We build orchard machines in small series and sell them through dealers.
Growers with narrow, wet or steep rows ask for a radio-controlled tracked mist sprayer, so that nobody has to sit in the spray.

1. We expect to sell 300 a year. Factory cost should stay below EUR 7,000.
2. It carries 300 kg of liquid and sprays at 25 bar, at least 20 L/min with both sides on. Either side can be shut. It must cover trees 4 m high in rows 5 m apart.
3. Wettable powders must stay mixed while it works.
4. At most 2,100 mm long, 1,050 mm wide and 1,250 mm high, to pass under branches and go on a dealer's trailer. Dry mass at most 450 kg.
5. At least 3.5 km/h on the level. With a full tank it climbs rows of 12 degrees, and drives up and down short banks of 25 degrees. It holds itself there without power.
6. Mean ground pressure with a full tank at most 35 kPa.
7. It drives in and out of sheds for 15 minutes without exhaust. Any electric traction must be 48 V and 3 kW in all, which is what our dealers' chargers and training cover.
8. Fan guards follow ISO 13857. A person beside the machine finds a stop at each end. Loss of the radio signal stops travel and spray.
9. It lives outdoors in mud and spray chemicals, and is hosed down.
10. A full tank drains by gravity within 20 minutes.
11. Two dealer mechanics with hand tools can change belts, batteries and tracks.

---

**What the hill and the mud ask for**

I set the dry mass at 350 kg. A tally of the pieces comes nearer 390 kg, so I size drives and ground contact for 690 kg full.

On 12 degrees, with 8% rolling resistance, each track needs 100 Nm at its sprocket: (1,407 + 530) N / 2 x 0.103 m. On 25 degrees it needs about 173 Nm. Holding still there takes 147 Nm.

A track 150 mm wide with 720 mm between its end road wheels gives 6,770 N / 0.216 m2 = 31 kPa. On the same wheels a 130 mm track gives 36 kPa and misses the limit.

**Who turns the tracks**

Hydrostatic drive from the engine climbs well, but it can't enter a shed without exhaust. I choose one 1.5 kW, 48 V brushless motor per track, which uses the whole 3 kW allowance. Each gives 4.8 Nm x 30 x 0.92 = 130 Nm rated through a 30:1 helical gearbox, and 320 Nm at the driver's current limit. The gearbox is rated at 350 Nm. At 100 rpm, nine teeth of 72 mm pitch make 65 m/min. An 8 Nm spring-applied brake holds 240 Nm at the sprocket.

Lithium cells would save mass, but the cost aim decides for four 12 V, 38 Ah lead-acid blocks. An engine-driven 2 kW generator feeds them. A full-speed climb of 12 degrees draws about 2.7 kW, so the battery adds 0.7 kW. The tank is empty after some 11 minutes of spraying, which keeps that drain near 0.13 kWh.

**Fitting 300 litres into an orchard row**

From front to rear stand tank, engine bay and fan. The blocks hang in a tray between the tracks. Put on the deck instead, they would still fit under the height limit, but would lift 300 kg of liquid by about 170 mm. The tank's nose is undercut, and the electrics' box stands below it, away from engine heat and nozzles.

The price of this order is a centre of mass far forward. I estimate that the full machine tips at about 29 degrees nose-down, before any braking. Above 10 degrees it must therefore go down in reverse.

The tank is rotationally moulded HDPE with 6 mm walls, about 310 L. At 300 a year its mould is cheap beside one for blow moulding, and HDPE stands the chemicals. Four rubber pads carry it on the skid's cross tubes. The most heavily loaded tube takes about 1,000 N over 680 mm: 85 Nm on 1,480 mm3 is 57 MPa, or 172 MPa in a 3 g bump. A sump between two tubes takes the thrust, and four straps stop hopping.

**Air from a small engine**

The fan is 600 mm across and turns at 2,030 rpm, for an estimated 4 m3/s and 3.8 kW. Put directly on the 3,600 rpm crank it would ask (3,600/2,030)^3 x 3.8 = 21 kW. Two B-section belts therefore reduce the speed, and a centrifugal clutch lets the fan rest at idle. The back plate turns the air outward through a 104 mm gap. The open outline is about 1.5 m long, so the air leaves at 4 / 0.158 = 25 m/s.

The pump needs 35 L/min x 25 bar / 0.85 = 1.7 kW, and the generator up to 2.4 kW. With belt losses that makes about 8.2 kW, against the engine's 9.2.

Eight blades of glass-filled nylon run with 4 mm tip clearance. At 2,400 blades a year a mould pays. Hollow steel dowels through hub and blade carry the screws' clamping force, so creeping nylon doesn't loosen them. The shaft runs in two housed bearings, one on the back plate and one on a folded bridge.

**Twelve nozzles and a clean tank**

Six nozzles a side pass an estimated 2.2 L/min each, 26 L/min in all. Two solenoid valves switch the sides. The remaining 9 L/min or so drives a jet agitator just above the tank's floor. A DN 20 valve under the rear of the deck empties the tank.

**Wheels, idler and tension**

Five rigid road wheels a side run on sealed 6204 bearings with a lip seal outside each. Their rims are drawn cups, 6,000 a year, which justifies press tools. The idler slides 50 mm in a rectangular tube. At peak torque both runs of a track pull about 7 kN on it: 2 x 3.1 kN plus pretension. An M12 screw takes that at 7,000 / 84 = 83 MPa. Each 35 mm drive shaft passes its torque through 10 x 8 x 70 keys. At 320 Nm the sprocket's key bears about 18.3 kN on 180 mm2, near 100 MPa.

**Steel that a small shop can make**

Chassis and skid are mostly sawn square tube and laser-cut plate, welded in jigs and powder-coated. This needs no dedicated forming tools, which suits the volume and the cost aim. It asks for straight cuts, flat blanks and simple folds. Bolts through tubes run in welded sleeves, so the walls don't crush. The wheels' bearing seats are bored after welding. Sprockets are sand-cast in ductile iron, with drafted teeth left as cast and a turned hub. Engine, pump, gearmotors, tracks, bearing units and all electrics but the control board are bought.

**Wires, hoses and three stops**

Battery current passes a 125 A fuse, an isolator and a contactor to the drivers. Three stop buttons in series cut the supply of the control board's outputs: the contactor drops, brakes and valves shut, and the ignition is earthed. A 12-core loom and the generator's cable run under the deck. Their two plugs part the skid's wiring from the chassis.

**Building it and opening it again**

The chassis is welded first. Wheels, tensioners, gearmotors and tracks follow, then the batteries. The skid is built complete with engine, pump and fan, and is lowered on as one unit. Tank, side boards, front box and bumper close the machine. Engine, pump and generator slide in slots to tighten their belts. A plugged 100 mm hole in the back plate gives the fan belts room to pass the crank's end. The two motors stand 50 mm apart, so either can draw its 42 mm of shaft out of its gearbox.

**Check against the brief**

- Volume and cost: not costed; parts and labour still have to be totalled against the EUR 7,000. Lead-acid blocks, bought drives, the moulded tank and simple steelwork serve the aim.
- Payload: about 310 L as drawn, which leaves little for the moulding's shrinkage; the first tank has to be measured for its 300 L. Pressure and flow: 25 bar and 26 L/min, to be tested at the nozzles.
- Tree coverage and mixing: to be tested.
- Size: met, 1,920 x 941 x 1,105 mm over guard bars, drive bearings and fan housing.
- Dry mass: met at 350 kg, and still at the tally's 390. To be weighed.
- Speed: met, 3.9 km/h.
- Slopes: drive and brake torque are enough to climb and to hold; grip is to be tested. Driving down 25 degrees is left to reverse, and there tipping over the rear wheels under braking, full and empty, isn't worked out yet. Forward descent is a shortfall and stays open: the buyer has yet to say whether reverse alone will do, and if not, mass must move rearward. A tilt sensor on the control board lets it travel only in reverse once its nose points down by more than 10 degrees, and not at all if the sensor's signal fails. On a 25-degree bank cos 25 x tan 29 - sin 25 = 0.08 g already tips it, so the drivers are set to stop it and back it out at 0.05 g, which takes 1.2 m from full speed, with the brakes shut only at standstill; this and the 29 degrees have to be tested at the top of a bank. A stop button shuts the brakes at once, which can still tip it there, so the brakes must be made to bite more gently without losing their hold. Side slopes are to be tested.
- Ground pressure: met as a mean, 31 kPa. The front end carries more.
- Shed driving: about 16 A on the level with a full tank, from 38 Ah, should last far beyond 15 minutes; to be tested. Traction is 48 V and 3 kW: met.
- Fan guards: the inlet's slots are 7 mm wide, 32 mm from the blades where 20 is asked: met. The outlet grille's 20 mm slots stand about 120 mm from the blades, which is just the distance asked, so I'll measure it on the first machine. The inlet guard's spokes alone would take a hand's push, not a person's weight, as only a thin disc ties them in the middle. Four bars of 6 x 30 mm therefore run over them from rim to rim, to keep someone who falls against the guard off the blades: 1,500 N in the middle of a long one is 240 Nm on 890 mm3, or 270 MPa, and bends it by 3 of those 32 mm. They shade 4% of the inlet, which may cost a little air; the thin rim that bears them has to be load-tested. Keeping hands from the belts in the open bay is missed, and still needs a risk assessment. Screwed-on mesh panels must close the bay wherever a hand can get to them, but leave the fuel cap and the pump's pressure knob outside; their outlines round the hot silencer, the hoses and the cables have to be worked out, and the engine's cooling behind the mesh has to be tested.
- Stops: met on the left, with one at each end; missed on the right, which has only the front one. Its rear button must go in series with the others, where no hand meets the hot silencer; that place and the cable's way to it have to be worked out. Loss of signal ramps the tracks down and shuts the spray; to be tested.
- Mud, chemicals and hosing: coatings and seals are chosen for it; to be tested.
- Draining: about 15 minutes at a mean 0.33 L/s; to be tested.
- Service: belts and tracks need only hand tools; to be tried on the first machine. The batteries come out only after the empty tank is lifted off, which is the cost of keeping them low; whether two mechanics manage that by hand is to be tried too.

Two more weak spots remain. The battery rods end 89 mm above the ground, and the wheels have no suspension. The rods need a skid plate, and the frame's welds a fatigue sum for the shocks.

The model below still lacks the mesh panels and the right-hand rear stop. Both protect people, so each of them holds up its release, as do the load test of the inlet's rim and the braking on a bank.

design.py (build123d, millimetres) builds the pieces and their assembly, and ends with product, the parts list, where each made piece names the folder of its shop programs. Its other words: bodies: what moves as one, the first standing still; joins: how the copies of a body hold; joints: a tree, each at 0 in the pose drawn; stops: copies that meet at the end of a range; couples: gears, screws, belts and cables; rolls: how it runs on the floor; cables: drawn only; order: each copy with the way it comes from, and how far; show: about six seconds of the product at work; along: threaded on before the wire is fixed; carries: the load of its use; yearly: how many are made in a year; spec: the ratings, loads, sizes and flows of such a product; drives: what moves each axis; tools: tool points with their payload. Part 1 of 5:

FILE: design.py
"""Radio-controlled air-blast orchard sprayer on rubber tracks. x runs forward, to the tank end."""
import math
from collections import defaultdict
from functools import cache

from build123d import *


# ---- Tracks and running gear. "u" is measured outward from a track's middle plane.
TRACK_Y, TRACK_W, TRACK_LINKS = 365, 150, 39
CARCASS, LUG_H = 14, 18
HORN_U, HORN_W, HORN_H = 13, 16, 22
CORD_DEPTH, WINDOW_L, WINDOW_W = 7, 42, 24
WHEEL_R, WHEEL_PITCH, WHEELS = 78, 180, 5
WHEEL_Z = LUG_H + CARCASS + WHEEL_R
WHEEL_XS = [WHEEL_PITCH * (k - (WHEELS - 1) / 2) for k in range(WHEELS)]
CUP_T, CUP_U, CUP_H, CUP_CORNER = 2.5, 31, 30, 14
CUP_DISH, CUP_NOSE_R, CUP_KNEE_R = 22, 33, 58  # the web is a cone, which carries side loads without bending at its weld
HUB_D, HUB_SEAT_D, HUB_BORE, HUB_U, BEARING_U = 57, 54, 43, 61, 53
WHEEL_SEAL, WHEEL_PLAY = (26, 47, 7), 0.2  # lip seal DIN 3760; each spacer's play between the coated plates
WHEEL_BEARING, CARRIER_BEARING = (20, 47, 14), (12, 32, 10)  # 6204-2RS and 6201-2RS: bore, outside, width
AXLE_D, AXLE_TAP_DEPTH, BEARING_PRESS, BEARING_SLIP, HUB_SLIP = 25, 24, 0.02, 0.02, 0.06  # fits on the diameter
SPROCKET, SPROCKET_R = (490, 211), 96
SPROCKET_TEETH, SPROCKET_TIP_R, SPROCKET_T, SPROCKET_HUB_D, SPROCKET_HUB_U, CAST_DRAFT = 9, 113, 18, 54, 45, 2
IDLER, IDLER_R, IDLER_T, IDLER_HOLES, IDLER_HOLE_D = (-564, 199), 102, 12, 6, 46
CARRIER, CARRIER_R, CARRIER_GAP = (-12, 291), 31, 4
CARRIER_W = 2 * CARRIER_BEARING[2] + CARRIER_GAP
UPRIGHT_U, UPRIGHT_W, UPRIGHT_T = 32, 40, 12

# ---- Track frames
PLATE_U, PLATE_T, PLATE_TOP, PLATE_REAR, PLATE_KINK, PLATE_NOSE_R = 64, 5, 220, -430, 267, 72
PLATE_OUT = PLATE_U + PLATE_T
LOBE_Z, LOBE_HALF, NOTCH_Z = 80, 42, 148
TOP_PLATE_T, TOP_PLATE_REAR = 3, -410
ARM_BOLT, ARM_R, LINK_R = (-280, 176), 30, 20
TENSION_OUT, TENSION_IN = 10, 40  # the idler's travel
BUSH_D, BUSH_L = 20, 6.5
FORK_T, FORK_X, FORK_Z0, FORK_Z1, FORK_EYE_R = 4, -446, 222, 272, 20
RIB_T, RIB_DEPTH, RIB_WAIST = 10, 30, 14  # the rib in the fork, and what is left of it in front of the idler
RIB_MOUTH_U, RIB_FLOOR_U, RIB_NOTCH_R = 34, 9, 12  # the rib's notch
GUIDE, GUIDE_FRONT, SLIDE, SLIDE_FRONT = (60, 40, 4), -167, (50, 30, 2.5), -150
GUIDE_REAR, GUIDE_Z = FORK_X + TENSION_IN, PLATE_TOP + GUIDE[1] / 2
LOCK_XS, LUG_X, SLIDE_NUT_T = (-350, -266), -56, 12
LUG_W, LUG_FOOT = 52, 30  # the lug stands on a bulkhead under the top plate

# ---- Track drives
DRIVE_UNIT = dict(bore=35, outside=135, circle=110, hole=14, spigot=90, back=6.5, front=36.5)  # UCFC207
FLANGE_ANGLE = 75
GEARBOX_OFFSET, GEARBOX_RATIO, GEARBOX_U, HOLLOW_U = 105, 30, 155, 160
MOTOR_D, MOTOR_L, MOTOR_SHAFT, MOTOR_CIRCLE, BRAKE_L = 125, 145, 19, 145, 40
BRAKE_D, LEVER_PIVOT, LEVER_REACH, LEVER_ANGLE, LEVER_SWING = 110, 18, 150, -50, 10  # the brake's hand release
MOTOR_BLOCK_R, MOTOR_BLOCK_L = 84, 26  # the terminal block at the motor's rear end
DRIVE_KEY, FAN_KEY = (10, 8, 70), (8, 7, 40)  # DIN 6885 A
DRIVE_KEY_US = (0, -112)
END_WASHER_D, END_WASHER_T, END_GAP = 45, 6, 2

# ---- Chassis and deck
SILL, SILL_Z = (40, 40, 2.5), 195
STATIONS, POST_Y = (-405, -320, 10, 310), 262
TUBE, SKID_TUBE, RAIL = (30, 30, 2), (30, 30, 1.5), (20, 20, 1.5)
HALF = TUBE[0] / 2
SLEEVE_D, SLEEVE_THREAD, CAP_T = 14, 22, 2  # sleeves and end caps of the tubes
DECK_Z, DECK_Y, DECK_REAR, DECK_FRONT, FRONT_TUBE_X = 417, 400, -640, 719, 667
DECK_TOP, DECK_SIDE = DECK_Z + HALF, DECK_Y + HALF
RAIL_TOP, RAIL_BEND, RAIL_POST_X, BOARD_POST_XS = 572, 60, -291, (-155, 590)
RAIL_Y, RAIL_Z = DECK_SIDE - RAIL[0] / 2, RAIL_TOP - RAIL[0] / 2
SHEET_T, BOARD_Z0, BOARD_FLANGE, BOARD_BOLT_ZS = 1.5, 450, 22, (475, 547)
BOARD_X = sum(BOARD_POST_XS) / 2
POST_DRAIN_D, POST_DRAIN_Z = 6, DECK_TOP + 7  # in each board post's inner wall, just above its weld
PIPE_D, PIPE_WALL = 25, 1.5
BUMPER_X, BUMPER_BEND, BUMPER_BAR_Y, BUMPER_BOLT_ZS = 856, 70, 275, (455, 522)
BUMPER_ZS, BUMPER_T = (DECK_Z, RAIL_TOP - HALF), 6
BUMPER_REAR = DECK_FRONT + 2 * BUMPER_T
HOOP_Y, HOOP_KNEE_Z, HOOP_SLOPE, HOOP_REACH, HOOP_BEND = 305, 622, 40, 118, 50
COCK_X = 226
LOOM_Y, LOOM_Z, TIE_W = 7, DECK_Z - 23, 4.8  # two cables run side by side under the middle of the deck

# ---- Traction battery: four 12 V 38 Ah blocks
BATTERY, BATTERY_X, TERMINAL_X, TERMINAL_H, TRAY_Z, TRAY_T = (222, 106, 171), 150, 85, 8, 104, 2
TRAY_HALF, TIE_OUT, BATTERY_PLAY, BATTERY_PAD_T = 245, 260, 3, 6  # the blocks are sold at +-2
PACKER_T, PACKER_H = 6, 50  # foam on the tray's walls and round the rods takes up that play
TIE_IN = TIE_OUT - 2 * (BATTERY[1] + BATTERY_PLAY) - 8  # a pair of blocks stands between two M8 rods
TIE_YS = (-TIE_OUT, -TIE_IN, TIE_IN, TIE_OUT)
BATTERY_YS = sorted(s * (TIE_OUT + TIE_IN + k * BATTERY[1]) / 2 for s in (-1, 1) for k in (-1, 1))
BATTERY_TOP = TRAY_Z + BATTERY[2]
CLAMP_Z = BATTERY_TOP + BATTERY_PAD_T - 1  # the pads are squeezed
POST_D, STARTER_POST_D, FUSE_W, FUSE_H = 16, 12, 24, 26  # a fuse sits on the plus post of each battery

# ---- Skid and tank
SKID_Y, SKID_REAR, SKID_FRONT = 355, -684, 650
ENGINE_TUBE_X, PAD_XS, PAD_T = -490, (-205, 10, 290, 570), 8  # the batteries lift out between the second and the third
SKID_Z, SKID_TOP, BEARER_X = DECK_TOP + HALF, DECK_TOP + 2 * HALF, DECK_REAR + HALF
FOOT_XS, FOOT_Y, FOOT_W, FOOT_L = (-350, 450), DECK_Y - HALF - SLEEVE_D / 2, 40, 22  # the skid's feet stand on the deck's side tubes
ENGINE_PLATE_T, ENGINE_PLATE_FRONT = 3, -218
BAY_Z = SKID_TOP + ENGINE_PLATE_T
TANK_REAR, TANK_FRONT, TANK_NOSE, TANK_HALF = -230, 672, 786, 375
TANK_Z, TANK_KNEE_Z, TANK_PARTING, TANK_EAVE, TANK_TOP = SKID_TOP + PAD_T, 647, 738, 932, 938
TANK_SHOULDER, TANK_CROWN, TANK_WALL = 175, 4000, 6
TANK_EDGE, TANK_DRAFT = 12, 1
SUMP_X, SUMP_DEPTH, SUMP_PLAY = (PAD_XS[0] + PAD_XS[1]) / 2, 30, 4  # the sump hangs between the skid's tubes and locates the tank
SUMP_L, SUMP_W = PAD_XS[1] - PAD_XS[0] - 2 * (HALF + SUMP_PLAY), 2 * (SKID_Y - HALF - SUMP_PLAY)
NECK_X, NECK_D, NECK_TOP = 230, 396, 948
FILLER_D, LID_SCREW_R, LID_SCREWS = 290, 177, 6
GASKET_T, GASKET_GAP, LID_NUT_D, LID_NUT_HEAD = 3, 2.4, 7, 1  # the ring's bosses stop on the nuts, with the gasket squeezed by a fifth
LID_HINGE, LID_SWING = (210, 19), 110  # from the middle of the ring's underside
STRAP_XS, STRAP_Z, STRAP_T = (-111, 628), 496, 3
TANK_NUT_Y, TANK_NUT_D, TANK_NUT_L, TANK_NUT_THREAD = 373, 13, 23, 19  # the outer face and the body of the inserts in the tank's walls
PORT_D, RETURN_PORT, LEVEL_PORT = 25, (258, 505), (160, 505)  # y and z in the rear wall, just above the floor
SUCTION_PORT, DUMP_PORT, DRAIN_PORT = (-90, 90), (-100, 190), (-60, -250)  # x and y in the sump's floor
SUMP_Z, SUCTION_Z, DUMP_Z, TAIL_REACH = TANK_Z - SUMP_DEPTH, 412, 380, 45  # the hoses leave the sump's elbows rearward
DUMP_HOSE, DUMP_PITCH, DUMP_TAIL, JET_D = (25, 33), 22, 58, 5
DUMP_BOLT_YS = [DUMP_PORT[1] + s * DUMP_PITCH for s in (-1, 1)]
BEARER_YS = [-SKID_Y, *DUMP_BOLT_YS, SKID_Y]
SUCTION_HOSE, MAIN_HOSE, BANK_HOSE, FITTING_L, CLIP_W = (19, 26), (10, 16), (8, 12), 18, 12  # bore and outside of each hose

# ---- Engine bay: y and z of each shaft
PTO_X, CRANK, CRANK_D, CYLINDER_LEAN = -580, (-190, BAY_Z + 133), 25, 25
PUMP_X, PUMP, GENERATOR_X, GENERATOR = -585, (220, BAY_Z + 134), -590, (55, BAY_Z + 74)
ENGINE_FEET = [(x, y) for x in (40, 143) for y in (-98, 98)]
PUMP_FEET = [(x, y) for x in (30, 150) for y in (-50, 50)]
GENERATOR_FEET = [(x, y) for x in (25, 130) for y in (-40, 40)]
FILTER_X, FILTER_Y, FILTER_Z, FILTER_FEET, FILTER_LEG = -335, 325, 520, (-30, 30), 73  # its inlet leg goes down through the plate
STARTER_AT, STARTER_BATTERY, STARTER_STRAP_Y = (-356, 185), (87, 130, 105), 85
LOOM_HOLE, JUNCTION_AT, JUNCTION, JUNCTION_PITCH = (-262, -48), (-350, 5), (104, 56, 40), 24
JUNCTION_SOCKETS = dict(zip(("clutch", "servo", "starter", "right valve", "stop", "left valve", "level"),
                            [(JUNCTION_PITCH * (k - 1.5), y) for k in range(4) for y in (-13, 13)])) | {"loom": (39, 14)}
GENERATOR_SOCKET = (150, -10, 35)
SECTION_B, SECTION_Z, GROOVE_PITCH, GROOVE_ANGLE = (17, 11, 12.5), (9.7, 8, 8), 19, 38  # B and SPZ: width, height, groove to the rim's edge
FAN_BELT_X, SIDE_BELT_X = -646, -611
CLUTCH_R = 70
# At 3600 rpm the fan turns 2030 and takes 3.8 kW for 4 m3/s, the pump 960 and 1.7 kW, the generator up to 2.4 kW: with the belts'
# loss 8.2 of the engine's 9 kW while it sprays uphill, and 7 on the level.
FAN_PULLEY_R, PUMP_DRIVE_R, PUMP_PULLEY_R, GENERATOR_DRIVE_R, GENERATOR_PULLEY_R = 121.5, 49.5, 102, 47, 39.5
PUMP_SHAFT, PUMP_HUB_END, END_THREAD = 20, -17, 20  # the hub's end from the belt's plane; the depth of the bought shafts' end threads
COVER_REAR, COVER_FRONT, COVER_Z, COVER_HALF, COVER_EDGE, COVER_BOLTS = -660, -395, 964, 150, (260, 915), (110, 940)
HOSE_HOLE, BRACKET_L, BRACKET_W, BRACKET_H, BRACKET_BOLT = (-588, 110), 230, 70, 52, 205
ENGINE_SLOT, PUMP_SLOT, GENERATOR_SLOT = (-15, 30), (-22, 12), (-20, 15)  # travel along y, to fit and to tighten the belts
AIR_WINDOW, SERVICE_HOLE_D = (-330, -195, 130, 210), 100  # the belts pass the crank's end through the hole in the back plate
BELT_GUARD_X, BELT_GUARD_BOLT, BELT_GUARD_FOOT = -642, (235, 746), (-596, 320)
BELT_GUARD_EDGE, BELT_GUARD_FLAPS = [(296, BAY_Z + 3), (342, BAY_Z + 3), (342, 688), (277, 762), (160, 762)], (62, 43, 43, 43)
FLAP_RELIEF = 2
CLIP_HOLE, CLIP_RISE, SERVO_CABLE_Y, SERVO_CABLE_Z = 6.5, 6, 135, 528
PLATE_CLIPS, BACK_CLIPS = [(-590, SERVO_CABLE_Y)], [(60, SERVO_CABLE_Z), (-140, SERVO_CABLE_Z), (-265, 620)]

# ---- Fan
FAN_Z, IMPELLER_R, TIP_GAP, BLADES, IMPELLER_X = 715, 300, 4, 8, -947
DRUM_R, DRUM_T, DRUM_L = IMPELLER_R + TIP_GAP, 1.5, 206
BACK_T, OUTLET_GAP, FLANGE_T, DRUM_RING_R, DRUM_TABS = 3, 104, 2, 325, 12
BACK_X = SKID_REAR - BACK_T
FLANGE_X = BACK_X - OUTLET_GAP
DRUM_X = FLANGE_X - FLANGE_T
HOUSING_R, HOUSING_RISE, HOUSING_CORNER, HOUSING_FOOT, HOUSING_FOOT_HALF, SHELF_W = 350, 40, -168, -329, 195, 85
BAFFLE_DRAIN_D, BAFFLE_DRAIN_Y = 12, HOUSING_FOOT_HALF - 20  # at each end of the air baffle's floor
FLARE_H, FLARE_NECK_R, FLARE_MOUTH_R, RIM_R = 17, 308, 317, 334
RIM_X = DRUM_X - DRUM_L - DRUM_T - FLARE_H
STAY_D, STAY_R, STAY_ANGLES, VANE_ANGLES, VANE_R0, VANE_R1 = 12, 336, (30, 50, 130, 150), (-10, 10, 170, 190), 255, 340
FAN_UNIT = dict(bore=30, outside=125, circle=100, hole=12, spigot=80, back=6, front=32)  # UCFC206
BRIDGE_H, BRIDGE_TOP, BRIDGE_HALF, BRIDGE_W, BRIDGE_FOOT, BRIDGE_T = OUTLET_GAP + FLANGE_T, 70, 100, 130, 42, 3
GRILLE_T, GRILLE_R0, GRILLE_RINGS, GRILLE_SLOT, GRILLE_WEB, GRILLE_SCREW_R, GRILLE_PAD = 2, 71, 10, 20, 3, 288, 24
REAR_BEARING_X = DRUM_X - GRILLE_T
BRIDGE_BOLTS = [(y, z) for y in (-42, 42) for z in (-124, 124)]
FAN_FOOT_Y, GUSSET_Y, GUSSET_L, GUSSET_W, GUSSET_H, GUSSET_BOLT = 100, 215, 66, 60, 50, 48
STIFFENER_W, STIFFENER_H, STIFFENER_Z0, STIFFENER_Z1 = 80, 22, 860, 1025
FAN_STAY, FAN_STAY_Y, STAY_TOP_Z, STAY_FOOT_X, STAY_EYE = (34, 16, 2), 70, 895, -275, 25  # a channel from the back plate to the skid
STAY_ENDS = [Vector(SKID_REAR + STAY_EYE, FAN_STAY_Y, STAY_TOP_Z), Vector(STAY_FOOT_X, FAN_STAY_Y, BAY_Z + STAY_EYE)]
FAN_HUB_R, FAN_HUB_T, FAN_BOSS_D, BLADE_SCREW_RS, BLADE_T, BLADE_ROOT, CLAMP_RING_T = 95, 12, 56, (60, 83), 6, 45, 3
BLADE_DOWEL, DOWEL_SLIP, FAN_SPIGOT = 10, 0.04, BLADE_T + CLAMP_RING_T  # two hollow dowels place each blade, a spigot the ring
FAN_SHAFT_FRONT = SIDE_BELT_X + 11 - END_GAP
FAN_HUB_L, FAN_SPACER_D = 54, 38
FAN_SPACER_L = REAR_BEARING_X - FAN_UNIT["front"] - IMPELLER_X - FAN_HUB_L
FAN_PULLEY_HUB = FAN_BELT_X - 22 - BACK_X - FAN_UNIT["back"]
FAN_KEY_XS = (-626, -920)
# radius, trailing edge, leading edge, pitch angle, camber, thickness in the middle and at the edges, lean downstream
BLADE_ROWS = [(100, -30, 30, 0, 0, BLADE_T, BLADE_T, 0), (120, -31, 31, 20, 2, BLADE_T, 4.5, 0), (150, -37, 39, 32, 5, 5.5, 2.8, 2),
              (200, -46, 60, 30, 8, 4.5, 2.2, 5), (250, -46, 86, 25, 9, 3.5, 1.8, 9), (305, -34, 116, 20, 7, 2.5, 1.4, 13)]
SPOKES, SPOKE_ANGLE, SPOKE_D, SPOKE_BEND, SPOKE_START, GUARD_SCREW_R = 6, 15, 4, 4.7, 20, 326
COIL_D, COIL_R0, COIL_PITCH, COIL_HALVES, GUARD_DISC_D = 3, 36.5, 10, 53, 76  # the rings are one spiral
COIL_LAST_PITCH, GUARD_RING_R = 6, 311  # no slot is wider than 7, for which ISO 13857 asks 20 to the blades; they are 32 away
GUARD_BAR, GUARD_BAR_YS, GUARD_FOOT_TURN = (6, 30), (60, 180), 3.5  # bars over the spokes; each foot's screw stands beside its bar
NOZZLE_R, NOZZLE_FIRST, NOZZLE_STEP, NOZZLES = 328, -20, 20, 6  # on each side
MANIFOLD_D, MANIFOLD_WALL, MANIFOLD_OVER, STEM_COLLAR, STEM_SPIGOT_D = 16, 1.5, 3, 4, 7
STEM_COLLAR_D, CAP_THREAD = 22, (14, 1, 6)  # the collar backs the nozzle's nut; diameter, pitch and length of its cap's thread
MANIFOLD_X = SKID_REAR + STEM_COLLAR + MANIFOLD_D / 2
NOZZLE_BORE = 1.2  # 2.2 L/min at 25 bar: twelve take 26 of the pump's 35 L/min, and the rest drives the agitator
G14 = (13.16, 1.337)  # pipe thread G1/4
VALVE_AT, VALVE_PITCH, SERVO_AT, SERVO, SERVO_PITCH = (180, 835), 48, (-265, FAN_Z), (50, 40, 34), 14

# ---- Front box and electrics: y and z of each unit on its back wall
BOX_REAR, BOX_FRONT, BOX_HALF, BOX_Z0, BOX_Z1, BOX_RETURN, APRON_Z1 = FRONT_TUBE_X + HALF, 758, 280, 300, 600, 32, 405
BOX_WALL, BOX_BOLT_YS, APRON_BOLT_Y, APRON_BOLT_ZS = BOX_REAR + SHEET_T, (-225, 225), 264, (325, 377, 525)
# name: places; width, height and depth
ELECTRICS = {"Motor driver": ([(-114, 345), (114, 345)], (146, 80, 56)), "Charge regulator": ([(-160, 530)], (146, 140, 62)),
             "Charge panel": ([(-162, 422)], (70, 44, 40)), "Control case": ([(90, 485)], (240, 90, 58)), "Contactor": ([(10, 566)], (60, 56, 60)),
             "Isolator": ([(100, 566)], (56, 56, 40)), "Receiver": ([(185, 570)], (36, 50, 22))}
EAR_W, EAR_T, EAR_RISE = 14, 3, 14  # each unit has two ears, which go on M5 studs whose heads lie flush in the wall
# Covered terminals and sealed entries: the unit's side, the place along it, the height above the wall, the cable's diameter
TERMINALS = {
    "Motor driver": {**{f"{side} {name}": (side, *place) for side in ("left", "right")
                        for name, place in (("entry", (-8, 44, 11)), ("minus", (-23, 34, 9)), ("plus", (-23, 16, 9)))},
                     "plus": ("top", 56, 22, 9), "minus": ("top", 18, 14, 7), "signal": ("top", 4, 44, 5)},
    "Charge regulator": {"generator": ("foot", -60, 38, 11), "sensor": ("foot", -60, 54, 4), "converter": ("foot", -60, 16, 5),
                         "panel": ("foot", 55, 30, 5), "minus": ("foot", 64, 14, 7), "plus": ("top", 40, 14, 7)},
    "Charge panel": {"lead": ("left", -6, 30, 5)},
    "Contactor": {"in": ("left", -8, 22, 9), "out": ("right", -8, 22, 9), "coil": ("right", -16, 48, 5)},
    "Isolator": {"in": ("left", -8, 32, 9), "out": ("right", -8, 22, 9), "regulator": ("top", 16, 14, 7), "converter": ("top", -16, 30, 5)},
    "Receiver": {"signal": ("left", -10, 13, 5), "aerial": ("top", 0, 13, 3)}}
TERMINAL_L = 6
SIGNAL_PLUG, POWER_PLUG, SOCKET_L = (16, 0.75, 20, 26), (28, 1.5, 34, 44), 10  # keyed round plugs: thread, pitch, outside, length
LOOM_PLUG = (23, 1, 26, 50)  # the 12-pole M23 signal plug, at both ends of the loom
PLUG_PIECES = {SIGNAL_PLUG: "Signal plug", POWER_PLUG: "Power plug", LOOM_PLUG: "Loom plug"}
PANEL_SOCKETS = {SIGNAL_PLUG: (16, 19), LOOM_PLUG: (20, 25)}  # the thread in the wall, the flange across its flats
GROMMET_Y, GROMMET_Z, GROMMET_D = 236, 335, 46
BOX_GROMMETS = [(y, GROMMET_Z) for y in (-GROMMET_Y, 0, GROMMET_Y)]
CHEEK_HOLE, CONVERTER_AT, CONVERTER_PITCH = (722, 500), (719, 488), 20  # x and z on the left and on the right cheek
CONVERTER, CONVERTER_LEADS = (62, 50, 28), {"in": (-6, 1), "minus": (-20, -1), "out": (24, -1)}  # place along its top or foot
# A stop button at each end of the left side and at the front of the right, above 600 and free for a palm, and a whip aerial beside the tank
STOP_BRACKET, STOP_BRACKET_T, STOP_AT, STOP_DEPTH, STOP_HOLE = (612, 716, 555, 665), 3, (690, 625), 32, 22.5
COVER_STOP, AERIAL_X, AERIAL_L = (-440, 225), 626, 245
(CASE_L, CASE_W, CASE_H), CASE_WALL, SOCKET_FLANGE = ELECTRICS["Control case"][1], 3, 3
GLAND_Z, HEADER_Y, HEADER_TOP = 44, -23, 23  # the case's sockets lie above the board's plugs, so that their wires bend freely
GLAND_XS, CASE_SCREWS = [28 * k for k in range(-3, 4)], [(x, y) for x in (-112, 112) for y in (-37, 37)]
CASE_PLUGS = list(zip([LOOM_PLUG] + 6 * [SIGNAL_PLUG], GLAND_XS))
PCB_L, PCB_W, PCB_T, PCB_HOLES, PCB_BOSS = 190, 76, 1.6, [(s * x, y) for s in (-1, 1) for x, y in ((90, -33), (90, 33), (14, -5))], 11

CLEAR = {3: 3.2, 5: 5.5, 6: 6.6, 8: 9, 10: 11, 12: 13}  # clearance holes
PILOT = {6: 8, 8: 10.5, 10: 12.5}  # holes for the centring collars of weld nuts DIN 929
X, Y, Z = Vector(1, 0, 0), Vector(0, 1, 0), Vector(0, 0, 1)
CUT = Mode.SUBTRACT


# ======================================================================== sketch and feature helpers
def polar(r, angle, centre=(0, 0)):
    return centre[0] + r * math.cos(math.radians(angle)), centre[1] + r * math.sin(math.radians(angle))


def rounded(corners):
    """A face through corners (x, y) or (x, y, radius)."""
    points, ends = [Vector(*c[:2]) for c in corners], []
    for k, corner in enumerate(corners):
        here, r = points[k], corner[2] if len(corner) > 2 else 0
        back, on = (points[k - 1] - here).normalized(), (points[(k + 1) % len(points)] - here).normalized()
        half = math.radians(back.get_angle(on)) / 2
        leg = r / math.tan(half)
        ends.append((here + back * leg, here + (back + on).normalized() * (r / math.sin(half) - r), here + on * leg) if r else (here,))
    edges = []
    for end, following in zip(ends, ends[1:] + ends[:1]):
        edges += [Edge.make_three_point_arc(*end)] if len(end) == 3 else []
        edges.append(Edge.make_line(end[-1], following[0]))
    face = Face(Wire(edges))
    return face if face.normal_at().Z > 0 else -face


def folded(line, t, r=None):
    """The section of a sheet that lies to the left of a line of corners, with bends of inner radius r."""
    r, points, near, far = r or t, [Vector(*p) for p in line], [], []
    ways = [(b - a).normalized() for a, b in zip(points, points[1:])]
    for p, before, after in zip(points, ways[:1] + ways, ways + ways[-1:]):
        left = (Z.cross(before) + Z.cross(after)).normalized()
        q, turn = p + left * (t / left.dot(Z.cross(after))), before.cross(after).Z
        radii = (0, 0) if abs(turn) < 1e-9 else (r + t, r) if turn > 0 else (r, r + t)
        near.append((p.X, p.Y, radii[0]))
        far.append((q.X, q.Y, radii[1]))
    return rounded(near + far[::-1])


def loop(circles, grow=0):
    """The taut line round circles (x, y, r), given anticlockwise."""
    circles = [(x, y, r + grow) for x, y, r in circles]
    normals = [math.degrees(math.atan2(b[1] - a[1], b[0] - a[0]) - math.acos((a[2] - b[2]) / math.dist(a[:2], b[:2])))
               for a, b in zip(circles, circles[1:] + circles[:1])]
    edges = []
    for k, (here, following) in enumerate(zip(circles, circles[1:] + circles[:1])):
        start, wrap = normals[k - 1], (normals[k] - normals[k - 1]) % 360
        edges.append(Edge.make_three_point_arc(*(polar(here[2], start + wrap * f, here) for f in (0, 0.5, 1))))
        edges.append(Edge.make_line(polar(here[2], normals[k], here), polar(following[2], normals[k], following)))
    return Wire(edges)


def turned(profile):
    """A half section (r, z), to revolve about Z."""
    return Plane.XZ * rounded(profile)


def tube_section(w, h, wall):
    with BuildSketch(Plane.YZ) as section:
        RectangleRounded(w, h, 1.5 * wall)
        RectangleRounded(w - 2 * wall, h - 2 * wall, 0.5 * wall, mode=CUT)
    return section.sketch


def ring(outside, bore, plane=Plane.XY):
    return plane * Face(Wire.make_circle(outside / 2), [Wire.make_circle(bore / 2)])


def block(xs, ys, zs, r=0, along=None, at=Plane.XY, mode=Mode.ADD):
    """Adds or cuts a box; r rounds all its edges, or those along one axis."""
    (x0, x1), (y0, y1), (z0, z1) = sorted(xs), sorted(ys), sorted(zs)
    box = Solid.make_box(x1 - x0, y1 - y0, z1 - z0, Plane((x0, y0, z0)))
    add(at * (box.fillet(r, box.edges().filter_by(along) if along else box.edges()) if r else box), mode=mode)


def rod(d, start, way, length, at=Plane.XY, mode=Mode.ADD):
    """Adds or cuts a cylinder."""
    add(at * Solid.make_cylinder(d / 2, length, Plane(start, z_dir=way)), mode=mode)


def holes(d, starts, way, depth):
    add([Solid.make_cylinder(d / 2, depth, Plane(start, z_dir=way)) for start in starts], mode=CUT)


def circles(d, centres):
    """Round holes in the open sketch."""
    with Locations(*centres):
        Circle(d / 2, mode=CUT)


def keyway(bore, key, z0, z1):
    """DIN 6885 keyway in a hub on Z, toward +X."""
    block((0, bore / 2 + 3.3), (-key[0] / 2, key[0] / 2), (z0, z1), mode=CUT)


def keyseat(d, key, z):
    """DIN 6885 keyseat in a shaft on Z, toward +X."""
    with BuildSketch(Plane.YZ.offset(d / 2 + 3 - key[1])) as seat:
        with Locations((0, z)):
            SlotOverall(key[2], key[0], rotation=90)
    extrude(seat.sketch, amount=key[1], mode=CUT)


def sleeve(outside, bore, length):
    with BuildPart() as part:
        extrude(ring(outside, bore), amount=length)
    return part.part


def bush(outside, bore, length, lead):
    """A sleeve with a lead-in at each end."""
    with BuildPart() as part:
        extrude(ring(outside, bore), amount=length)
        chamfer(part.edges().filter_by(GeomType.CIRCLE).group_by(SortBy.RADIUS)[-1], lead)
    return part.part


def sawn(section, length, across=(), upright=(), hole=SLEEVE_D + 0.1):
    """A length of tube about the origin, along X, with holes along Y and along Z."""
    with BuildPart() as part:
        extrude(tube_section(*section), amount=length / 2, both=True)
        if across:
            holes(hole, [(x, -section[0], 0) for x in across], Y, 2 * section[0])
        if upright:
            holes(hole, [(x, 0, -section[1]) for x in upright], Z, 2 * section[1])
    return part.part


def bolt_circle(unit, first, centre=(0, 0)):
    return [polar(unit["circle"] / 2, first + 90 * k, centre) for k in range(4)]


# ======================================================================== track frames and running gear
def make_track_plate():
    """Scalloped plate, two to a track. Its nose takes the spigot of the flange bearing or of the gearbox (UCFC207 pattern);
    the spigot carries the shear, and the four bolts round it only clamp."""
    with BuildPart() as part:
        with BuildSketch():
            lobes = [c for x in WHEEL_XS for c in ((x - LOBE_HALF, LOBE_Z, 25), (x + LOBE_HALF, LOBE_Z, 25), (x + WHEEL_PITCH / 2, NOTCH_Z, 14))]
            add(rounded([(PLATE_REAR, PLATE_TOP, 15), (PLATE_REAR, WHEEL_Z, 25), *lobes[:-1],
                         polar(PLATE_NOSE_R - 1, -55, SPROCKET), polar(PLATE_NOSE_R - 1, 106, SPROCKET), (PLATE_KINK, PLATE_TOP)]))
            with Locations(SPROCKET):
                Circle(PLATE_NOSE_R)
            circles(DRIVE_UNIT["spigot"] + 0.5, [SPROCKET])
            circles(CLEAR[12], [(x, WHEEL_Z) for x in WHEEL_XS] + bolt_circle(DRIVE_UNIT, FLANGE_ANGLE, SPROCKET))
            circles(PILOT[10], [ARM_BOLT])
            circles(10, [(x + 35, WHEEL_Z + 32) for x in WHEEL_XS])  # mud drains
            circles(18, [(90, 174), (371, 229)])  # jig holes
        extrude(amount=PLATE_T)
    return part.part


def make_top_plate():
    with BuildPart() as part:
        with BuildSketch():
            Rectangle(PLATE_KINK - TOP_PLATE_REAR, 2 * PLATE_U)
            circles(60, [(x, 0) for x in (120, 205, 290)])  # mud falls through
            with Locations((LUG_X + UPRIGHT_T / 2 - (PLATE_KINK + TOP_PLATE_REAR) / 2, 0)):
                Rectangle(UPRIGHT_T + 0.4, LUG_W + 0.4, mode=CUT)
        extrude(amount=TOP_PLATE_T)
    return part.part


CUP_LINE = [(HUB_SEAT_D / 2, -CUP_DISH), (CUP_NOSE_R, -CUP_DISH), (CUP_KNEE_R, 0), (WHEEL_R, 0), (WHEEL_R, CUP_H)]


def make_wheel_cup():
    """Drawn half of a road wheel; the track's horns run between two of them."""
    with BuildPart() as part:
        revolve(Plane.XZ * folded(CUP_LINE, CUP_T, CUP_CORNER - CUP_T), Axis.Z)
        holes(HUB_SEAT_D + 0.2, [(0, 0, -CUP_U)], Z, CUP_U)
    return part.part


def wheel_hub(seat):
    """Each end's bore takes a bearing and, outside it, a lip seal."""
    collar, floor, mouth = CUP_U - CUP_DISH, BEARING_U - WHEEL_BEARING[2], WHEEL_BEARING[1] + 1
    end = [(HUB_D / 2, collar), (HUB_SEAT_D / 2, collar), (HUB_SEAT_D / 2, HUB_U - 1), (HUB_SEAT_D / 2 - 1, HUB_U),
           (mouth / 2, HUB_U), (seat / 2, HUB_U - mouth + seat), (seat / 2, floor), (HUB_BORE / 2, floor)]
    with BuildPart() as part:
        revolve(turned(end + [(r, -z) for r, z in end[::-1]]), Axis.Z)
    return part.part


def make_wheel_hub():
    return wheel_hub(WHEEL_BEARING[1] - BEARING_PRESS)


AXLE_U = PLATE_U - 2 * WHEEL_PLAY  # it ends inside the spacers, so the screws clamp the inner rings


def make_wheel_axle():
    bore, shoulder = WHEEL_BEARING[0] - BEARING_SLIP, BEARING_U - WHEEL_BEARING[2]
    end = [(AXLE_D / 2, shoulder), (bore / 2, shoulder), (bore / 2, AXLE_U - 1), (bore / 2 - 0.5, AXLE_U), (0, AXLE_U)]
    with BuildPart() as part:
        revolve(turned(end + [(r, -z) for r, z in end[::-1]]), Axis.Z)
        for way in (Z, -Z):
            rod(12, way * AXLE_U, -way, AXLE_TAP_DEPTH, mode=CUT)  # M12
    return part.part


def make_wheel_spacer():
    """The seal's lip runs on it, and keeps it on the wheel while that goes in between the plates."""
    return bush(WHEEL_SEAL[0], WHEEL_BEARING[0] + 0.2, PLATE_U - WHEEL_PLAY - BEARING_U, 0.6)


def make_idler_disc():
    with BuildPart() as part:
        with BuildSketch():
            Circle(IDLER_R)
            circles(HUB_D + 0.2, [(0, 0)])
            with PolarLocations((IDLER_R + HUB_D / 2) / 2, IDLER_HOLES):
                Circle(IDLER_HOLE_D / 2, mode=CUT)
        extrude(amount=IDLER_T / 2, both=True)
    return part.part


def idler_slot():
    with Locations((IDLER[0] + (TENSION_IN - TENSION_OUT) / 2, IDLER[1])):
        SlotCenterToCenter(TENSION_IN + TENSION_OUT, BUSH_D + 0.4, mode=CUT)


def make_idler_arm():
    """Steadies the outer end of the idler's axle."""
    with BuildPart() as part:
        with BuildSketch():
            add(Face(loop([(IDLER[0] - TENSION_OUT, IDLER[1], ARM_R), (WHEEL_XS[0], WHEEL_Z, ARM_R), (*ARM_BOLT, LINK_R)])))
            idler_slot()
            circles(CLEAR[12], [(WHEEL_XS[0], WHEEL_Z)])
            circles(CLEAR[10], [ARM_BOLT])
            circles(10, [(WHEEL_XS[0] + 35, WHEEL_Z + 32)])
        extrude(amount=PLATE_T)
    return part.part


def make_idler_link():
    """Steadies the inner end of the idler's axle."""
    with BuildPart() as part:
        with BuildSketch():
            add(Face(loop([(IDLER[0] - TENSION_OUT, IDLER[1], LINK_R), (WHEEL_XS[0], WHEEL_Z, LINK_R), (IDLER[0] + TENSION_IN, IDLER[1], LINK_R)])))
            idler_slot()
            circles(CLEAR[12], [(WHEEL_XS[0], WHEEL_Z)])
        extrude(amount=PLATE_T)
    return part.part


def make_idler_fork():
    out, root = PLATE_U + FORK_T, FORK_X - 4 * FORK_T
    rear = IDLER[0] - FORK_EYE_R
    with BuildPart() as part:
        extrude(folded([(rear - 5, -out), (FORK_X, -out), (FORK_X, out), (rear - 5, out)], FORK_T, 6), amount=FORK_Z1 + 10)
        side = rounded([(FORK_X + 1, FORK_Z0), (FORK_X + 1, FORK_Z1), (root, FORK_Z1), (rear, IDLER[1] + 11, 18), (rear, IDLER[1] - 30, 18),
                        (root, FORK_Z0)])
        extrude(Plane.XZ * side, amount=out + 1, both=True, mode=Mode.INTERSECT)
        holes(CLEAR[12], [(IDLER[0], -out, IDLER[1])], Y, 2 * out)
    return part.part


def make_fork_rib():
    """Welded across the inside of the fork; x = 0 is the fork's back, and the idler runs in the notch."""
    half = [(0, PLATE_U, 7), (-RIB_DEPTH, PLATE_U, 2), (-RIB_DEPTH, RIB_MOUTH_U, 4), (-RIB_WAIST, RIB_FLOOR_U, RIB_NOTCH_R)]
    with BuildPart() as part:
        extrude(rounded(half + [(x, -y, r) for x, y, r in half[::-1]]), amount=RIB_T / 2, both=True)
    return part.part


def make_slide_bush():
    return sleeve(BUSH_D, 12.5, BUSH_L)


def make_tension_guide():
    middle = (GUIDE_REAR + GUIDE_FRONT) / 2
    with BuildPart() as part:
        extrude(tube_section(*GUIDE), amount=(GUIDE_FRONT - GUIDE_REAR) / 2, both=True)
        holes(PILOT[10], [(x - middle, 0, 0) for x in LOCK_XS], -Y, GUIDE[0])
    return part.part


def make_tension_slide():
    return sawn(SLIDE, SLIDE_FRONT - FORK_X)


def make_slide_nut():
    with BuildPart() as part:
        with BuildSketch():
            RectangleRounded(SLIDE[0], SLIDE[1], 1.5 * SLIDE[2])
            circles(12, [(0, 0)])  # M12
        extrude(amount=SLIDE_NUT_T)
    return part.part


def make_tension_lug():
    """Takes the tension screw's thrust, 7 kN at peak torque. It stands through the top plate; its foot is welded to both track plates."""
    shoulder = PLATE_TOP - TOP_PLATE_T - GUIDE_Z
    half = [(PLATE_U, shoulder - LUG_FOOT), (PLATE_U, shoulder), (LUG_W / 2, shoulder), (LUG_W / 2, GUIDE[1] / 2, 10)]
    with BuildPart() as part:
        with BuildSketch():
            add(rounded(half + [(-x, *rest) for x, *rest in half[::-1]]))
            circles(CLEAR[12], [(0, 0)])
        extrude(amount=UPRIGHT_T)
    return part.part


def make_carrier_upright():
    w, foot = UPRIGHT_W / 2, PLATE_TOP - CARRIER[1]
    with BuildPart() as part:
        with BuildSketch():
            add(rounded([(-w, foot), (w, foot), (w, w, 15), (-w, w, 15)]))
            circles(12, [(0, 0)])  # M12
        extrude(amount=UPRIGHT_T)
    return part.part


def make_upright_foot():
    """Braces the upright against the outer plate's edge."""
    reach, w = PLATE_OUT - UPRIGHT_U - UPRIGHT_T, UPRIGHT_W / 2 + PLATE_T
    with BuildPart() as part:
        extrude(rounded([(0, -w), (reach, -w, 4), (reach, w, 4), (0, w)]), amount=PLATE_T)
    return part.part


def make_carrier_roller():
    outside, width = CARRIER_BEARING[1] - BEARING_PRESS, CARRIER_BEARING[2]
    h = CARRIER_W / 2
    end = [(CARRIER_R, h - 2), (CARRIER_R - 2, h), (outside / 2 + 0.5, h), (outside / 2, h - 1), (outside / 2, h - width),
           (outside / 2 - 2, h - width)]
    with BuildPart() as part:
        revolve(turned(end + [(r, -z) for r, z in end[::-1]]), Axis.Z)
    return part.part


def make_carrier_spacer():
    return sleeve(17, 12.2, CARRIER_GAP)


def sprocket_wheel():
    """The toothed disc as cast, drafted both ways from its middle plane."""
    lean, h, standing = SPROCKET_T / 2 * math.tan(math.radians(CAST_DRAFT)), SPROCKET_T / 2, (Align.CENTER, Align.CENTER, Align.MIN)
    tooth = rounded([(SPROCKET_R - 8, -20), (SPROCKET_TIP_R, -7, 4), (SPROCKET_TIP_R, 7, 4), (SPROCKET_R - 8, 20)])
    with BuildPart() as part:
        Cone(SPROCKET_R, SPROCKET_R - lean, h, align=standing)
        with BuildPart(mode=Mode.PRIVATE) as one:
            extrude(tooth, amount=h, taper=CAST_DRAFT)
        with PolarLocations(0, SPROCKET_TEETH):
            add(one.part)
        with PolarLocations(63, 6, 30):
            Cone(20, 20 + lean, h, align=standing, mode=CUT)
        mirror(about=Plane.XY)
    return part.part


def make_sprocket():
    r, h, bore = SPROCKET_HUB_D / 2, SPROCKET_HUB_U, DRIVE_UNIT["bore"] / 2
    end = [(r + 8, SPROCKET_T / 2 - 1), (r + 8, SPROCKET_T / 2), (r + 4, SPROCKET_T / 2 + 4), (r + 3.5, h - 22), (r, h - 22), (r, h - 1), (r - 1, h),
           (bore + 1, h), (bore, h - 1)]
    with BuildPart() as part:
        add(sprocket_wheel())
        rod(2 * r, -Z * h, Z, 2 * h, mode=CUT)
        revolve(turned(end + [(r, -z) for r, z in end[::-1]]), Axis.Z)
        keyway(2 * bore, DRIVE_KEY, -h, h)
    return part.part


def make_drive_shaft():
    """z is u. The end screw draws collar and sprocket against the gearbox's hollow shaft."""
    r, seat = (DRIVE_UNIT["bore"] - HUB_SLIP) / 2, (DRIVE_UNIT["bore"] - BEARING_SLIP) / 2
    inner, collar, outer = END_GAP - HOLLOW_U, PLATE_OUT - DRIVE_UNIT["back"], PLATE_OUT + DRIVE_UNIT["front"]
    with BuildPart() as part:
        revolve(turned([(0, inner), (r - 1, inner), (r, inner + 1), (r, SPROCKET_HUB_U), (22, SPROCKET_HUB_U), (22, collar),
                        (seat, collar), (seat, outer - 1), (seat - 1, outer), (0, outer)]), Axis.Z)
        for z, way in ((inner, Z), (outer, -Z)):
            rod(12, (0, 0, z), way, AXLE_TAP_DEPTH, mode=CUT)  # M12: end screw, puller
        for u in DRIVE_KEY_US:
            keyseat(DRIVE_UNIT["bore"], DRIVE_KEY, u)
    return part.part


def make_end_washer():
    return sleeve(END_WASHER_D, CLEAR[12], END_WASHER_T)


def make_crank_washer():
    return sleeve(END_WASHER_D, 8.4, END_WASHER_T)


# ======================================================================== chassis, deck and rails
def make_sill():
    return sawn(SILL, 2 * (TRACK_Y - PLATE_OUT))


def make_deck_post():
    return sawn(TUBE, DECK_Z - HALF - SILL_Z - SILL[1] / 2)


def make_deck_cross_tube():
    """A cable tie goes through the hole, which lies in the neutral plane."""
    return sawn(TUBE, 2 * (DECK_Y - HALF), across=[0], hole=CLIP_HOLE)


def make_skid_bearer():
    return sawn(TUBE, 2 * (DECK_Y - HALF), upright=BEARER_YS)


def make_crush_sleeve():
    return sleeve(SLEEVE_D, CLEAR[8], TUBE[0])  # welded through a tube wherever a bolt passes, and dressed flush


def make_threaded_sleeve():
    """Welded into a tube in place of a nut, so that nothing stands out behind it; M8 from its upper end."""
    with BuildPart() as part:
        extrude(ring(SLEEVE_D, 6.8), amount=TUBE[0])
        holes(8, [Z * TUBE[0]], -Z, SLEEVE_THREAD)
    return part.part


def make_square_cap():
    with BuildPart() as part:
        with BuildSketch():
            RectangleRounded(TUBE[0] - 1, TUBE[1] - 1, 2.5)
        extrude(amount=CAP_T)
    return part.part


def make_round_cap():
    """Shuts the hoop's foot; water drains through its hole."""
    return sleeve(PIPE_D - 1, 4, CAP_T)


def make_front_cross_tube():
    return sawn(TUBE, 2 * (DECK_Y - HALF), across=BOX_BOLT_YS)


def make_deck_side_tube():
    middle = (DECK_REAR + DECK_FRONT) / 2
    return sawn(TUBE, DECK_FRONT - DECK_REAR, across=[x - middle for x in (*STRAP_XS, COCK_X)])


def make_board_post():
    """Open at the top; water drains at its foot."""
    middle = (DECK_TOP + RAIL_TOP) / 2
    tube = sawn(TUBE, RAIL_TOP - DECK_TOP, across=[z - middle for z in BOARD_BOLT_ZS])
    with BuildPart() as part:
        add(tube)
        holes(POST_DRAIN_D, [(POST_DRAIN_Z - middle, -HALF, 0)], Y, TUBE[2])
    return part.part


ENGINE_RAIL_PATH = [(0, 0, 0), (0, 0, RAIL_Z - DECK_TOP), (BOARD_POST_XS[0] - HALF - DECK_REAR - RAIL[0] / 2, 0, RAIL_Z - DECK_TOP)]
BUMPER_PATH = [(0, -DECK_Y, 0), (BUMPER_X - BUMPER_REAR, -DECK_Y, 0), (BUMPER_X - BUMPER_REAR, DECK_Y, 0), (0, DECK_Y, 0)]
HOOP_KNEE = HOOP_KNEE_Z - DECK_Z + HALF
HOOP_TOP = polar(HOOP_REACH, HOOP_SLOPE, (0, HOOP_KNEE))
HOOP_PATH = [(0, -HOOP_Y, 0), (0, -HOOP_Y, HOOP_KNEE), (HOOP_TOP[0], -HOOP_Y, HOOP_TOP[1]), (HOOP_TOP[0], HOOP_Y, HOOP_TOP[1]),
             (0, HOOP_Y, HOOP_KNEE), (0, HOOP_Y, 0)]


def bent(section, corners, radius):
    """A section swept along straights and bends of one radius."""
    points, edges = [Vector(c) for c in corners], []
    last = points[0]
    for before, here, after in zip(points, points[1:], points[2:]):
        back, on = (before - here).normalized(), (after - here).normalized()
        half = math.radians(back.get_angle(on)) / 2
        start, end = (here + way * (radius / math.tan(half)) for way in (back, on))
        edges += [Edge.make_line(last, start), Edge.make_tangent_arc(start, -back, end)]
        last = end
    with BuildPart() as part:
        sweep(section, Wire([*edges, Edge.make_line(last, points[-1])]))
    return part.part


def make_engine_rail():
    return bent(tube_section(*RAIL).rotate(Axis.Y, -90), ENGINE_RAIL_PATH, RAIL_BEND)


def make_rail_post():
    return sawn(RAIL, RAIL_TOP - RAIL[0] - DECK_TOP)


def make_front_rail():
    return sawn(RAIL, DECK_FRONT - BOARD_POST_XS[1] - HALF)


def make_stop_bracket(s=1):
    """Welded to a front rail; it carries a stop button, and the left one on its flange the aerial."""
    rear, front, foot, top = STOP_BRACKET
    line = [(s * (DECK_Y - HALF), top), (s * DECK_SIDE, top), (s * DECK_SIDE, foot)]
    with BuildPart() as part:
        extrude(Plane.YZ.offset(rear) * folded(line[::s], STOP_BRACKET_T), amount=front - rear)
        fillet([edge for edge in part.edges() if abs(edge.length - STOP_BRACKET_T) < 0.01], 6)
        holes(STOP_HOLE, [(STOP_AT[0], s * DECK_SIDE, STOP_AT[1])], Y * s, STOP_BRACKET_T)
        if s > 0:
            holes(10.2, [(AERIAL_X, DECK_Y, top)], Z, STOP_BRACKET_T)
    return part.part


def make_front_hoop():
    return bent(ring(PIPE_D, PIPE_D - 2 * PIPE_WALL, Plane(HOOP_PATH[0])), HOOP_PATH, HOOP_BEND)


def make_bumper_tube():
    return bent(ring(PIPE_D, PIPE_D - 2 * PIPE_WALL, Plane(BUMPER_PATH[0], z_dir=X)), BUMPER_PATH, BUMPER_BEND)


def make_bumper_bar():
    return sawn(RAIL, BUMPER_ZS[1] - BUMPER_ZS[0] - PIPE_D)


def make_bumper_plate():
    with BuildPart() as part:
        with BuildSketch():
            with Locations((0, (DECK_Z - HALF + RAIL_TOP) / 2)):
                RectangleRounded(TUBE[0], RAIL_TOP - DECK_Z + HALF, 2)
            circles(PILOT[8], [(0, z) for z in BUMPER_BOLT_ZS])
        extrude(amount=BUMPER_T)
    return part.part


def make_side_board():
    """Channel between the posts; four tabs lie on the posts' outer faces. y points inward."""
    post = (BOARD_POST_XS[1] - BOARD_POST_XS[0]) / 2
    with BuildPart() as part:
        section = folded([(BOARD_FLANGE, RAIL_TOP), (0, RAIL_TOP), (0, BOARD_Z0), (BOARD_FLANGE, BOARD_Z0)], SHEET_T)
        extrude(Plane.YZ * section, amount=post - HALF - 1, both=True)
        with BuildSketch(Plane.XZ):
            with Locations(*[(0, z) for z in BOARD_BOLT_ZS]):
                SlotCenterToCenter(2 * post, 26)
            circles(CLEAR[8], [(x, z) for x in (-post, post) for z in BOARD_BOLT_ZS])
        extrude(amount=-SHEET_T)
        holes(CLEAR[6], [(0, BOARD_FLANGE / 2 + 2, RAIL_TOP)], -Z, SHEET_T)
    return part.part


def make_battery_tray():
    """Hangs between two sills; an ear on each side takes an outer tie rod."""
    top, half = SILL_Z + SILL[1] / 2, BATTERY[0] / 2 + TRAY_T + BATTERY_PLAY
    rear, front, floor = BATTERY_X - half, BATTERY_X + half, TRAY_Z - TRAY_T
    line = [(STATIONS[2], top), (rear, top), (rear, floor), (front, floor), (front, top), (STATIONS[3], top)]
    with BuildPart() as part:
        extrude(Plane.XZ * folded(line, TRAY_T), amount=TRAY_HALF, both=True)
        with BuildSketch(Plane.XY.offset(TRAY_Z)):
            with Locations((BATTERY_X, 0)):
                SlotCenterToCenter(2 * TIE_OUT, 30, rotation=90)
        extrude(amount=-TRAY_T)
        holes(PILOT[8], [(BATTERY_X, y, TRAY_Z) for y in TIE_YS], -Z, TRAY_T)
        holes(60, [(x, y, TRAY_Z) for x in (BATTERY_X - 50, BATTERY_X + 50) for y in BATTERY_YS], -Z, TRAY_T)  # drains
    return part.part


def make_battery_clamp():
    with BuildPart() as part:
        with BuildSketch():
            SlotCenterToCenter(2 * TIE_OUT, 30, rotation=90)
            circles(CLEAR[8], [(0, y) for y in TIE_YS])
        extrude(amount=PLATE_T)
    return part.part


def make_battery_pad():
    """Under the clamp; it takes up the difference in height of a pair of blocks, and grips them."""
    with BuildPart() as part:
        with BuildSketch():
            Rectangle(2 * BATTERY[1], TUBE[0] - 5)
        extrude(amount=BATTERY_PAD_T)
    return part.part

# ======================================================================== skid and tank
def make_skid_rail():
    return sawn(SKID_TUBE, SKID_FRONT - SKID_REAR, upright=[BEARER_X - (SKID_REAR + SKID_FRONT) / 2])


def make_skid_foot():
    """Welded to a rail's side. The front pair hands 700 N each of a full tank to the deck's side tubes, which leaves 45 MPa in the rails."""
    with BuildPart() as part:
        with BuildSketch():
            add(rounded([(0, -FOOT_W / 2), (FOOT_L, -FOOT_W / 2, 8), (FOOT_L, FOOT_W / 2, 8), (0, FOOT_W / 2)]))
            SlotCenterToCenter(2 * (FOOT_Y - SKID_Y - HALF), CLEAR[8], mode=CUT)
        extrude(amount=PLATE_T)
    return part.part


def make_skid_cross_tube():
    return sawn(SKID_TUBE, 2 * (SKID_Y - HALF))


def make_skid_rear_tube():
    return sawn(SKID_TUBE, 2 * (SKID_Y - HALF), across=(-FAN_FOOT_Y, FAN_FOOT_Y))


ENGINE_BOLTS = [(PTO_X + x, CRANK[0] + y) for x, y in ENGINE_FEET]
PUMP_BOLTS = [(PUMP_X + x, PUMP[0] + y) for x, y in PUMP_FEET]
GENERATOR_BOLTS = [(GENERATOR_X + x, GENERATOR[0] + y) for x, y in GENERATOR_FEET]
FILTER_BOLTS = [(FILTER_X + x, FILTER_Y) for x in FILTER_FEET]
GUSSET_BOLTS = [(SKID_REAR + GUSSET_BOLT, y) for y in (-GUSSET_Y, GUSSET_Y)]
JUNCTION_SCREWS = [(JUNCTION_AT[0] + x, JUNCTION_AT[1]) for x in (-JUNCTION_PITCH, JUNCTION_PITCH)]
STARTER_BOLTS = [(STARTER_AT[0], STARTER_AT[1] + y) for y in (-STARTER_STRAP_Y, STARTER_STRAP_Y)]


def make_engine_plate():
    with BuildPart() as part:
        with BuildSketch():
            with Locations(((SKID_REAR + ENGINE_PLATE_FRONT) / 2, 0)):
                RectangleRounded(ENGINE_PLATE_FRONT - SKID_REAR, 2 * (SKID_Y + HALF), 5)
            for d, spots, (low, high) in ((10, ENGINE_BOLTS, ENGINE_SLOT), (10, PUMP_BOLTS, PUMP_SLOT), (8, GENERATOR_BOLTS, GENERATOR_SLOT)):
                with Locations(*[(x, y + (low + high) / 2) for x, y in spots]):
                    SlotCenterToCenter(high - low, CLEAR[d], rotation=90, mode=CUT)
            with Locations(AIR_WINDOW[:2]):
                RectangleRounded(*AIR_WINDOW[2:], 20, mode=CUT)
            with Locations((FILTER_X + FILTER_LEG, FILTER_Y - TAIL_REACH / 2)):
                SlotCenterToCenter(TAIL_REACH, 32, rotation=90, mode=CUT)
            circles(CLEAR[10], GUSSET_BOLTS)
            circles(CLEAR[8], FILTER_BOLTS + [BELT_GUARD_FOOT] + [(BEARER_X, y) for y in (-SKID_Y, SKID_Y)])
            circles(PILOT[8], STARTER_BOLTS)
            circles(CLEAR[5], JUNCTION_SCREWS)
            circles(GROMMET_D, [LOOM_HOLE])
            circles(CLIP_HOLE, PLATE_CLIPS)
        extrude(amount=ENGINE_PLATE_T)
    return part.part


def make_starter_strap():
    """Bolted down over the battery; two lips keep it from sliding out."""
    end, side, top, foot = STARTER_BATTERY[0] / 2 + 0.5, STARTER_BATTERY[1] / 2 + 0.5, STARTER_BATTERY[2], STARTER_STRAP_Y + 13
    with BuildPart() as part:
        extrude(Plane.YZ * folded([(-foot, 0), (-side, 0), (-side, top), (side, top), (side, 0), (foot, 0)], SHEET_T), amount=15, both=True)
        extrude(Plane.XZ * folded([(-end, top - 20), (-end, top), (end, top), (end, top - 20)], SHEET_T), amount=15, both=True)
        holes(CLEAR[8], [(0, y, 0) for y in (-STARTER_STRAP_Y, STARTER_STRAP_Y)], Z, SHEET_T)
    return part.part


def make_belt_guard():
    """Round the pump's pulley and over the nip of its belt: a flat band in (y, z) with a foot and three flaps."""
    bend, (inner, _), (end, top) = 2 * SHEET_T, BELT_GUARD_EDGE[0], BELT_GUARD_EDGE[-1]
    with BuildPart() as part:
        extrude(rounded([*BELT_GUARD_EDGE, (end, top - 45, 10), (inner - 40, top - 45, 20), (inner, top - 92, 20)]), amount=SHEET_T, dir=Z)
        for a, b, depth in zip(BELT_GUARD_EDGE, BELT_GUARD_EDGE[1:], BELT_GUARD_FLAPS):
            along = Vector(b) - Vector(a)
            side = Plane(Vector(b) - along.normalized() * FLAP_RELIEF, x_dir=along.cross(Z), z_dir=-along)
            extrude(side * folded([(-1, 0), (bend, 0), (bend, depth)], SHEET_T), amount=along.length - 2 * FLAP_RELIEF, dir=-along)
        holes(CLEAR[8], [(*BELT_GUARD_BOLT, 0)], Z, SHEET_T)
        holes(PILOT[8], [(BELT_GUARD_FOOT[1], BAY_Z, BELT_GUARD_FOOT[0] - BELT_GUARD_X)], Y, SHEET_T)
    return part.part


def make_tank_pad():
    with BuildPart() as part:
        with BuildSketch():
            Rectangle(2 * (SKID_Y - HALF), TUBE[0] - 10)
        extrude(amount=PAD_T)
    return part.part


def draft(z):
    """How far the tank's walls stand back at a height."""
    return abs(z - TANK_PARTING) * math.tan(math.radians(TANK_DRAFT))


@cache
def tank_body(inset=0):
    """The tank's outside, or with an inset the room in it: a sharp core, grown by the radius of the edges."""
    e, grow = TANK_EDGE, TANK_EDGE - inset
    w, rear, front, nose, low, high = TANK_HALF - e, TANK_REAR + e, TANK_FRONT - e, TANK_NOSE - e, TANK_Z - 20, TANK_TOP + 20
    half = [(w - draft(TANK_Z + e), TANK_Z + e), (w, TANK_PARTING), (w - draft(TANK_EAVE - e), TANK_EAVE - e, TANK_SHOULDER - e)]
    across = rounded(half + [(0, TANK_TOP - e, TANK_CROWN)] + [(-y, *rest) for y, *rest in half[::-1]])
    along = rounded([(rear + draft(low), low), (front - draft(low) + draft(TANK_KNEE_Z), low), (front, TANK_KNEE_Z + e / 2, 2 * e),
                     (nose, TANK_PARTING),
                     (nose - draft(high), high), (rear + draft(high), high), (rear, TANK_PARTING)])
    r, top, skirt = NECK_D / 2 - 0.6 * inset, NECK_TOP - inset, TANK_TOP + 1 - 0.85 * inset
    neck = turned([(0, skirt - 18), (r + 44, skirt - 18), (r + 44, skirt - 12), (r + 6, skirt, 10 + inset), (r, top, grow - 3), (0, top)])
    with BuildPart() as part:
        extrude(Plane.YZ * across, amount=1000, both=True)
        extrude(Plane.XZ * along, amount=500, both=True, mode=Mode.INTERSECT)
        offset(amount=grow)
        revolve(Pos(NECK_X, 0) * neck, Axis((NECK_X, 0, 0), Z))
        with BuildSketch(Plane((SUMP_X, 0, TANK_Z + inset))) as sump:
            RectangleRounded(SUMP_L - 2 * inset, SUMP_W - 2 * inset, 3 * e - inset)
        extrude(sump.sketch, amount=-SUMP_DEPTH, taper=TANK_DRAFT)
        fillet(part.faces().sort_by(Axis.Z)[0].edges(), grow)
        fillet(part.faces().filter_by(Plane.XY).sort_by(Axis.Z)[1].inner_wires()[0].edges(), e + inset)
    return part.part


LID_SCREWS_AT = [polar(LID_SCREW_R, 360 * (k + 0.5) / LID_SCREWS) for k in range(LID_SCREWS)]


TANK_NUTS = [Plane((x, s * TANK_NUT_Y, STRAP_Z), z_dir=s * Y) for s in (-1, 1) for x in STRAP_XS]
SUMP_PORTS = (SUCTION_PORT, DUMP_PORT, DRAIN_PORT)


def insert_body(grow=0, start=0):
    """A tank insert's body with its domed end, or the melt round it."""
    r, end = TANK_NUT_D / 2 + grow, -TANK_NUT_L - grow
    return Solid.revolve(turned([(0, -start), (r, -start), (r, end, r - 0.5), (0, end)]), 360, Axis.Z)
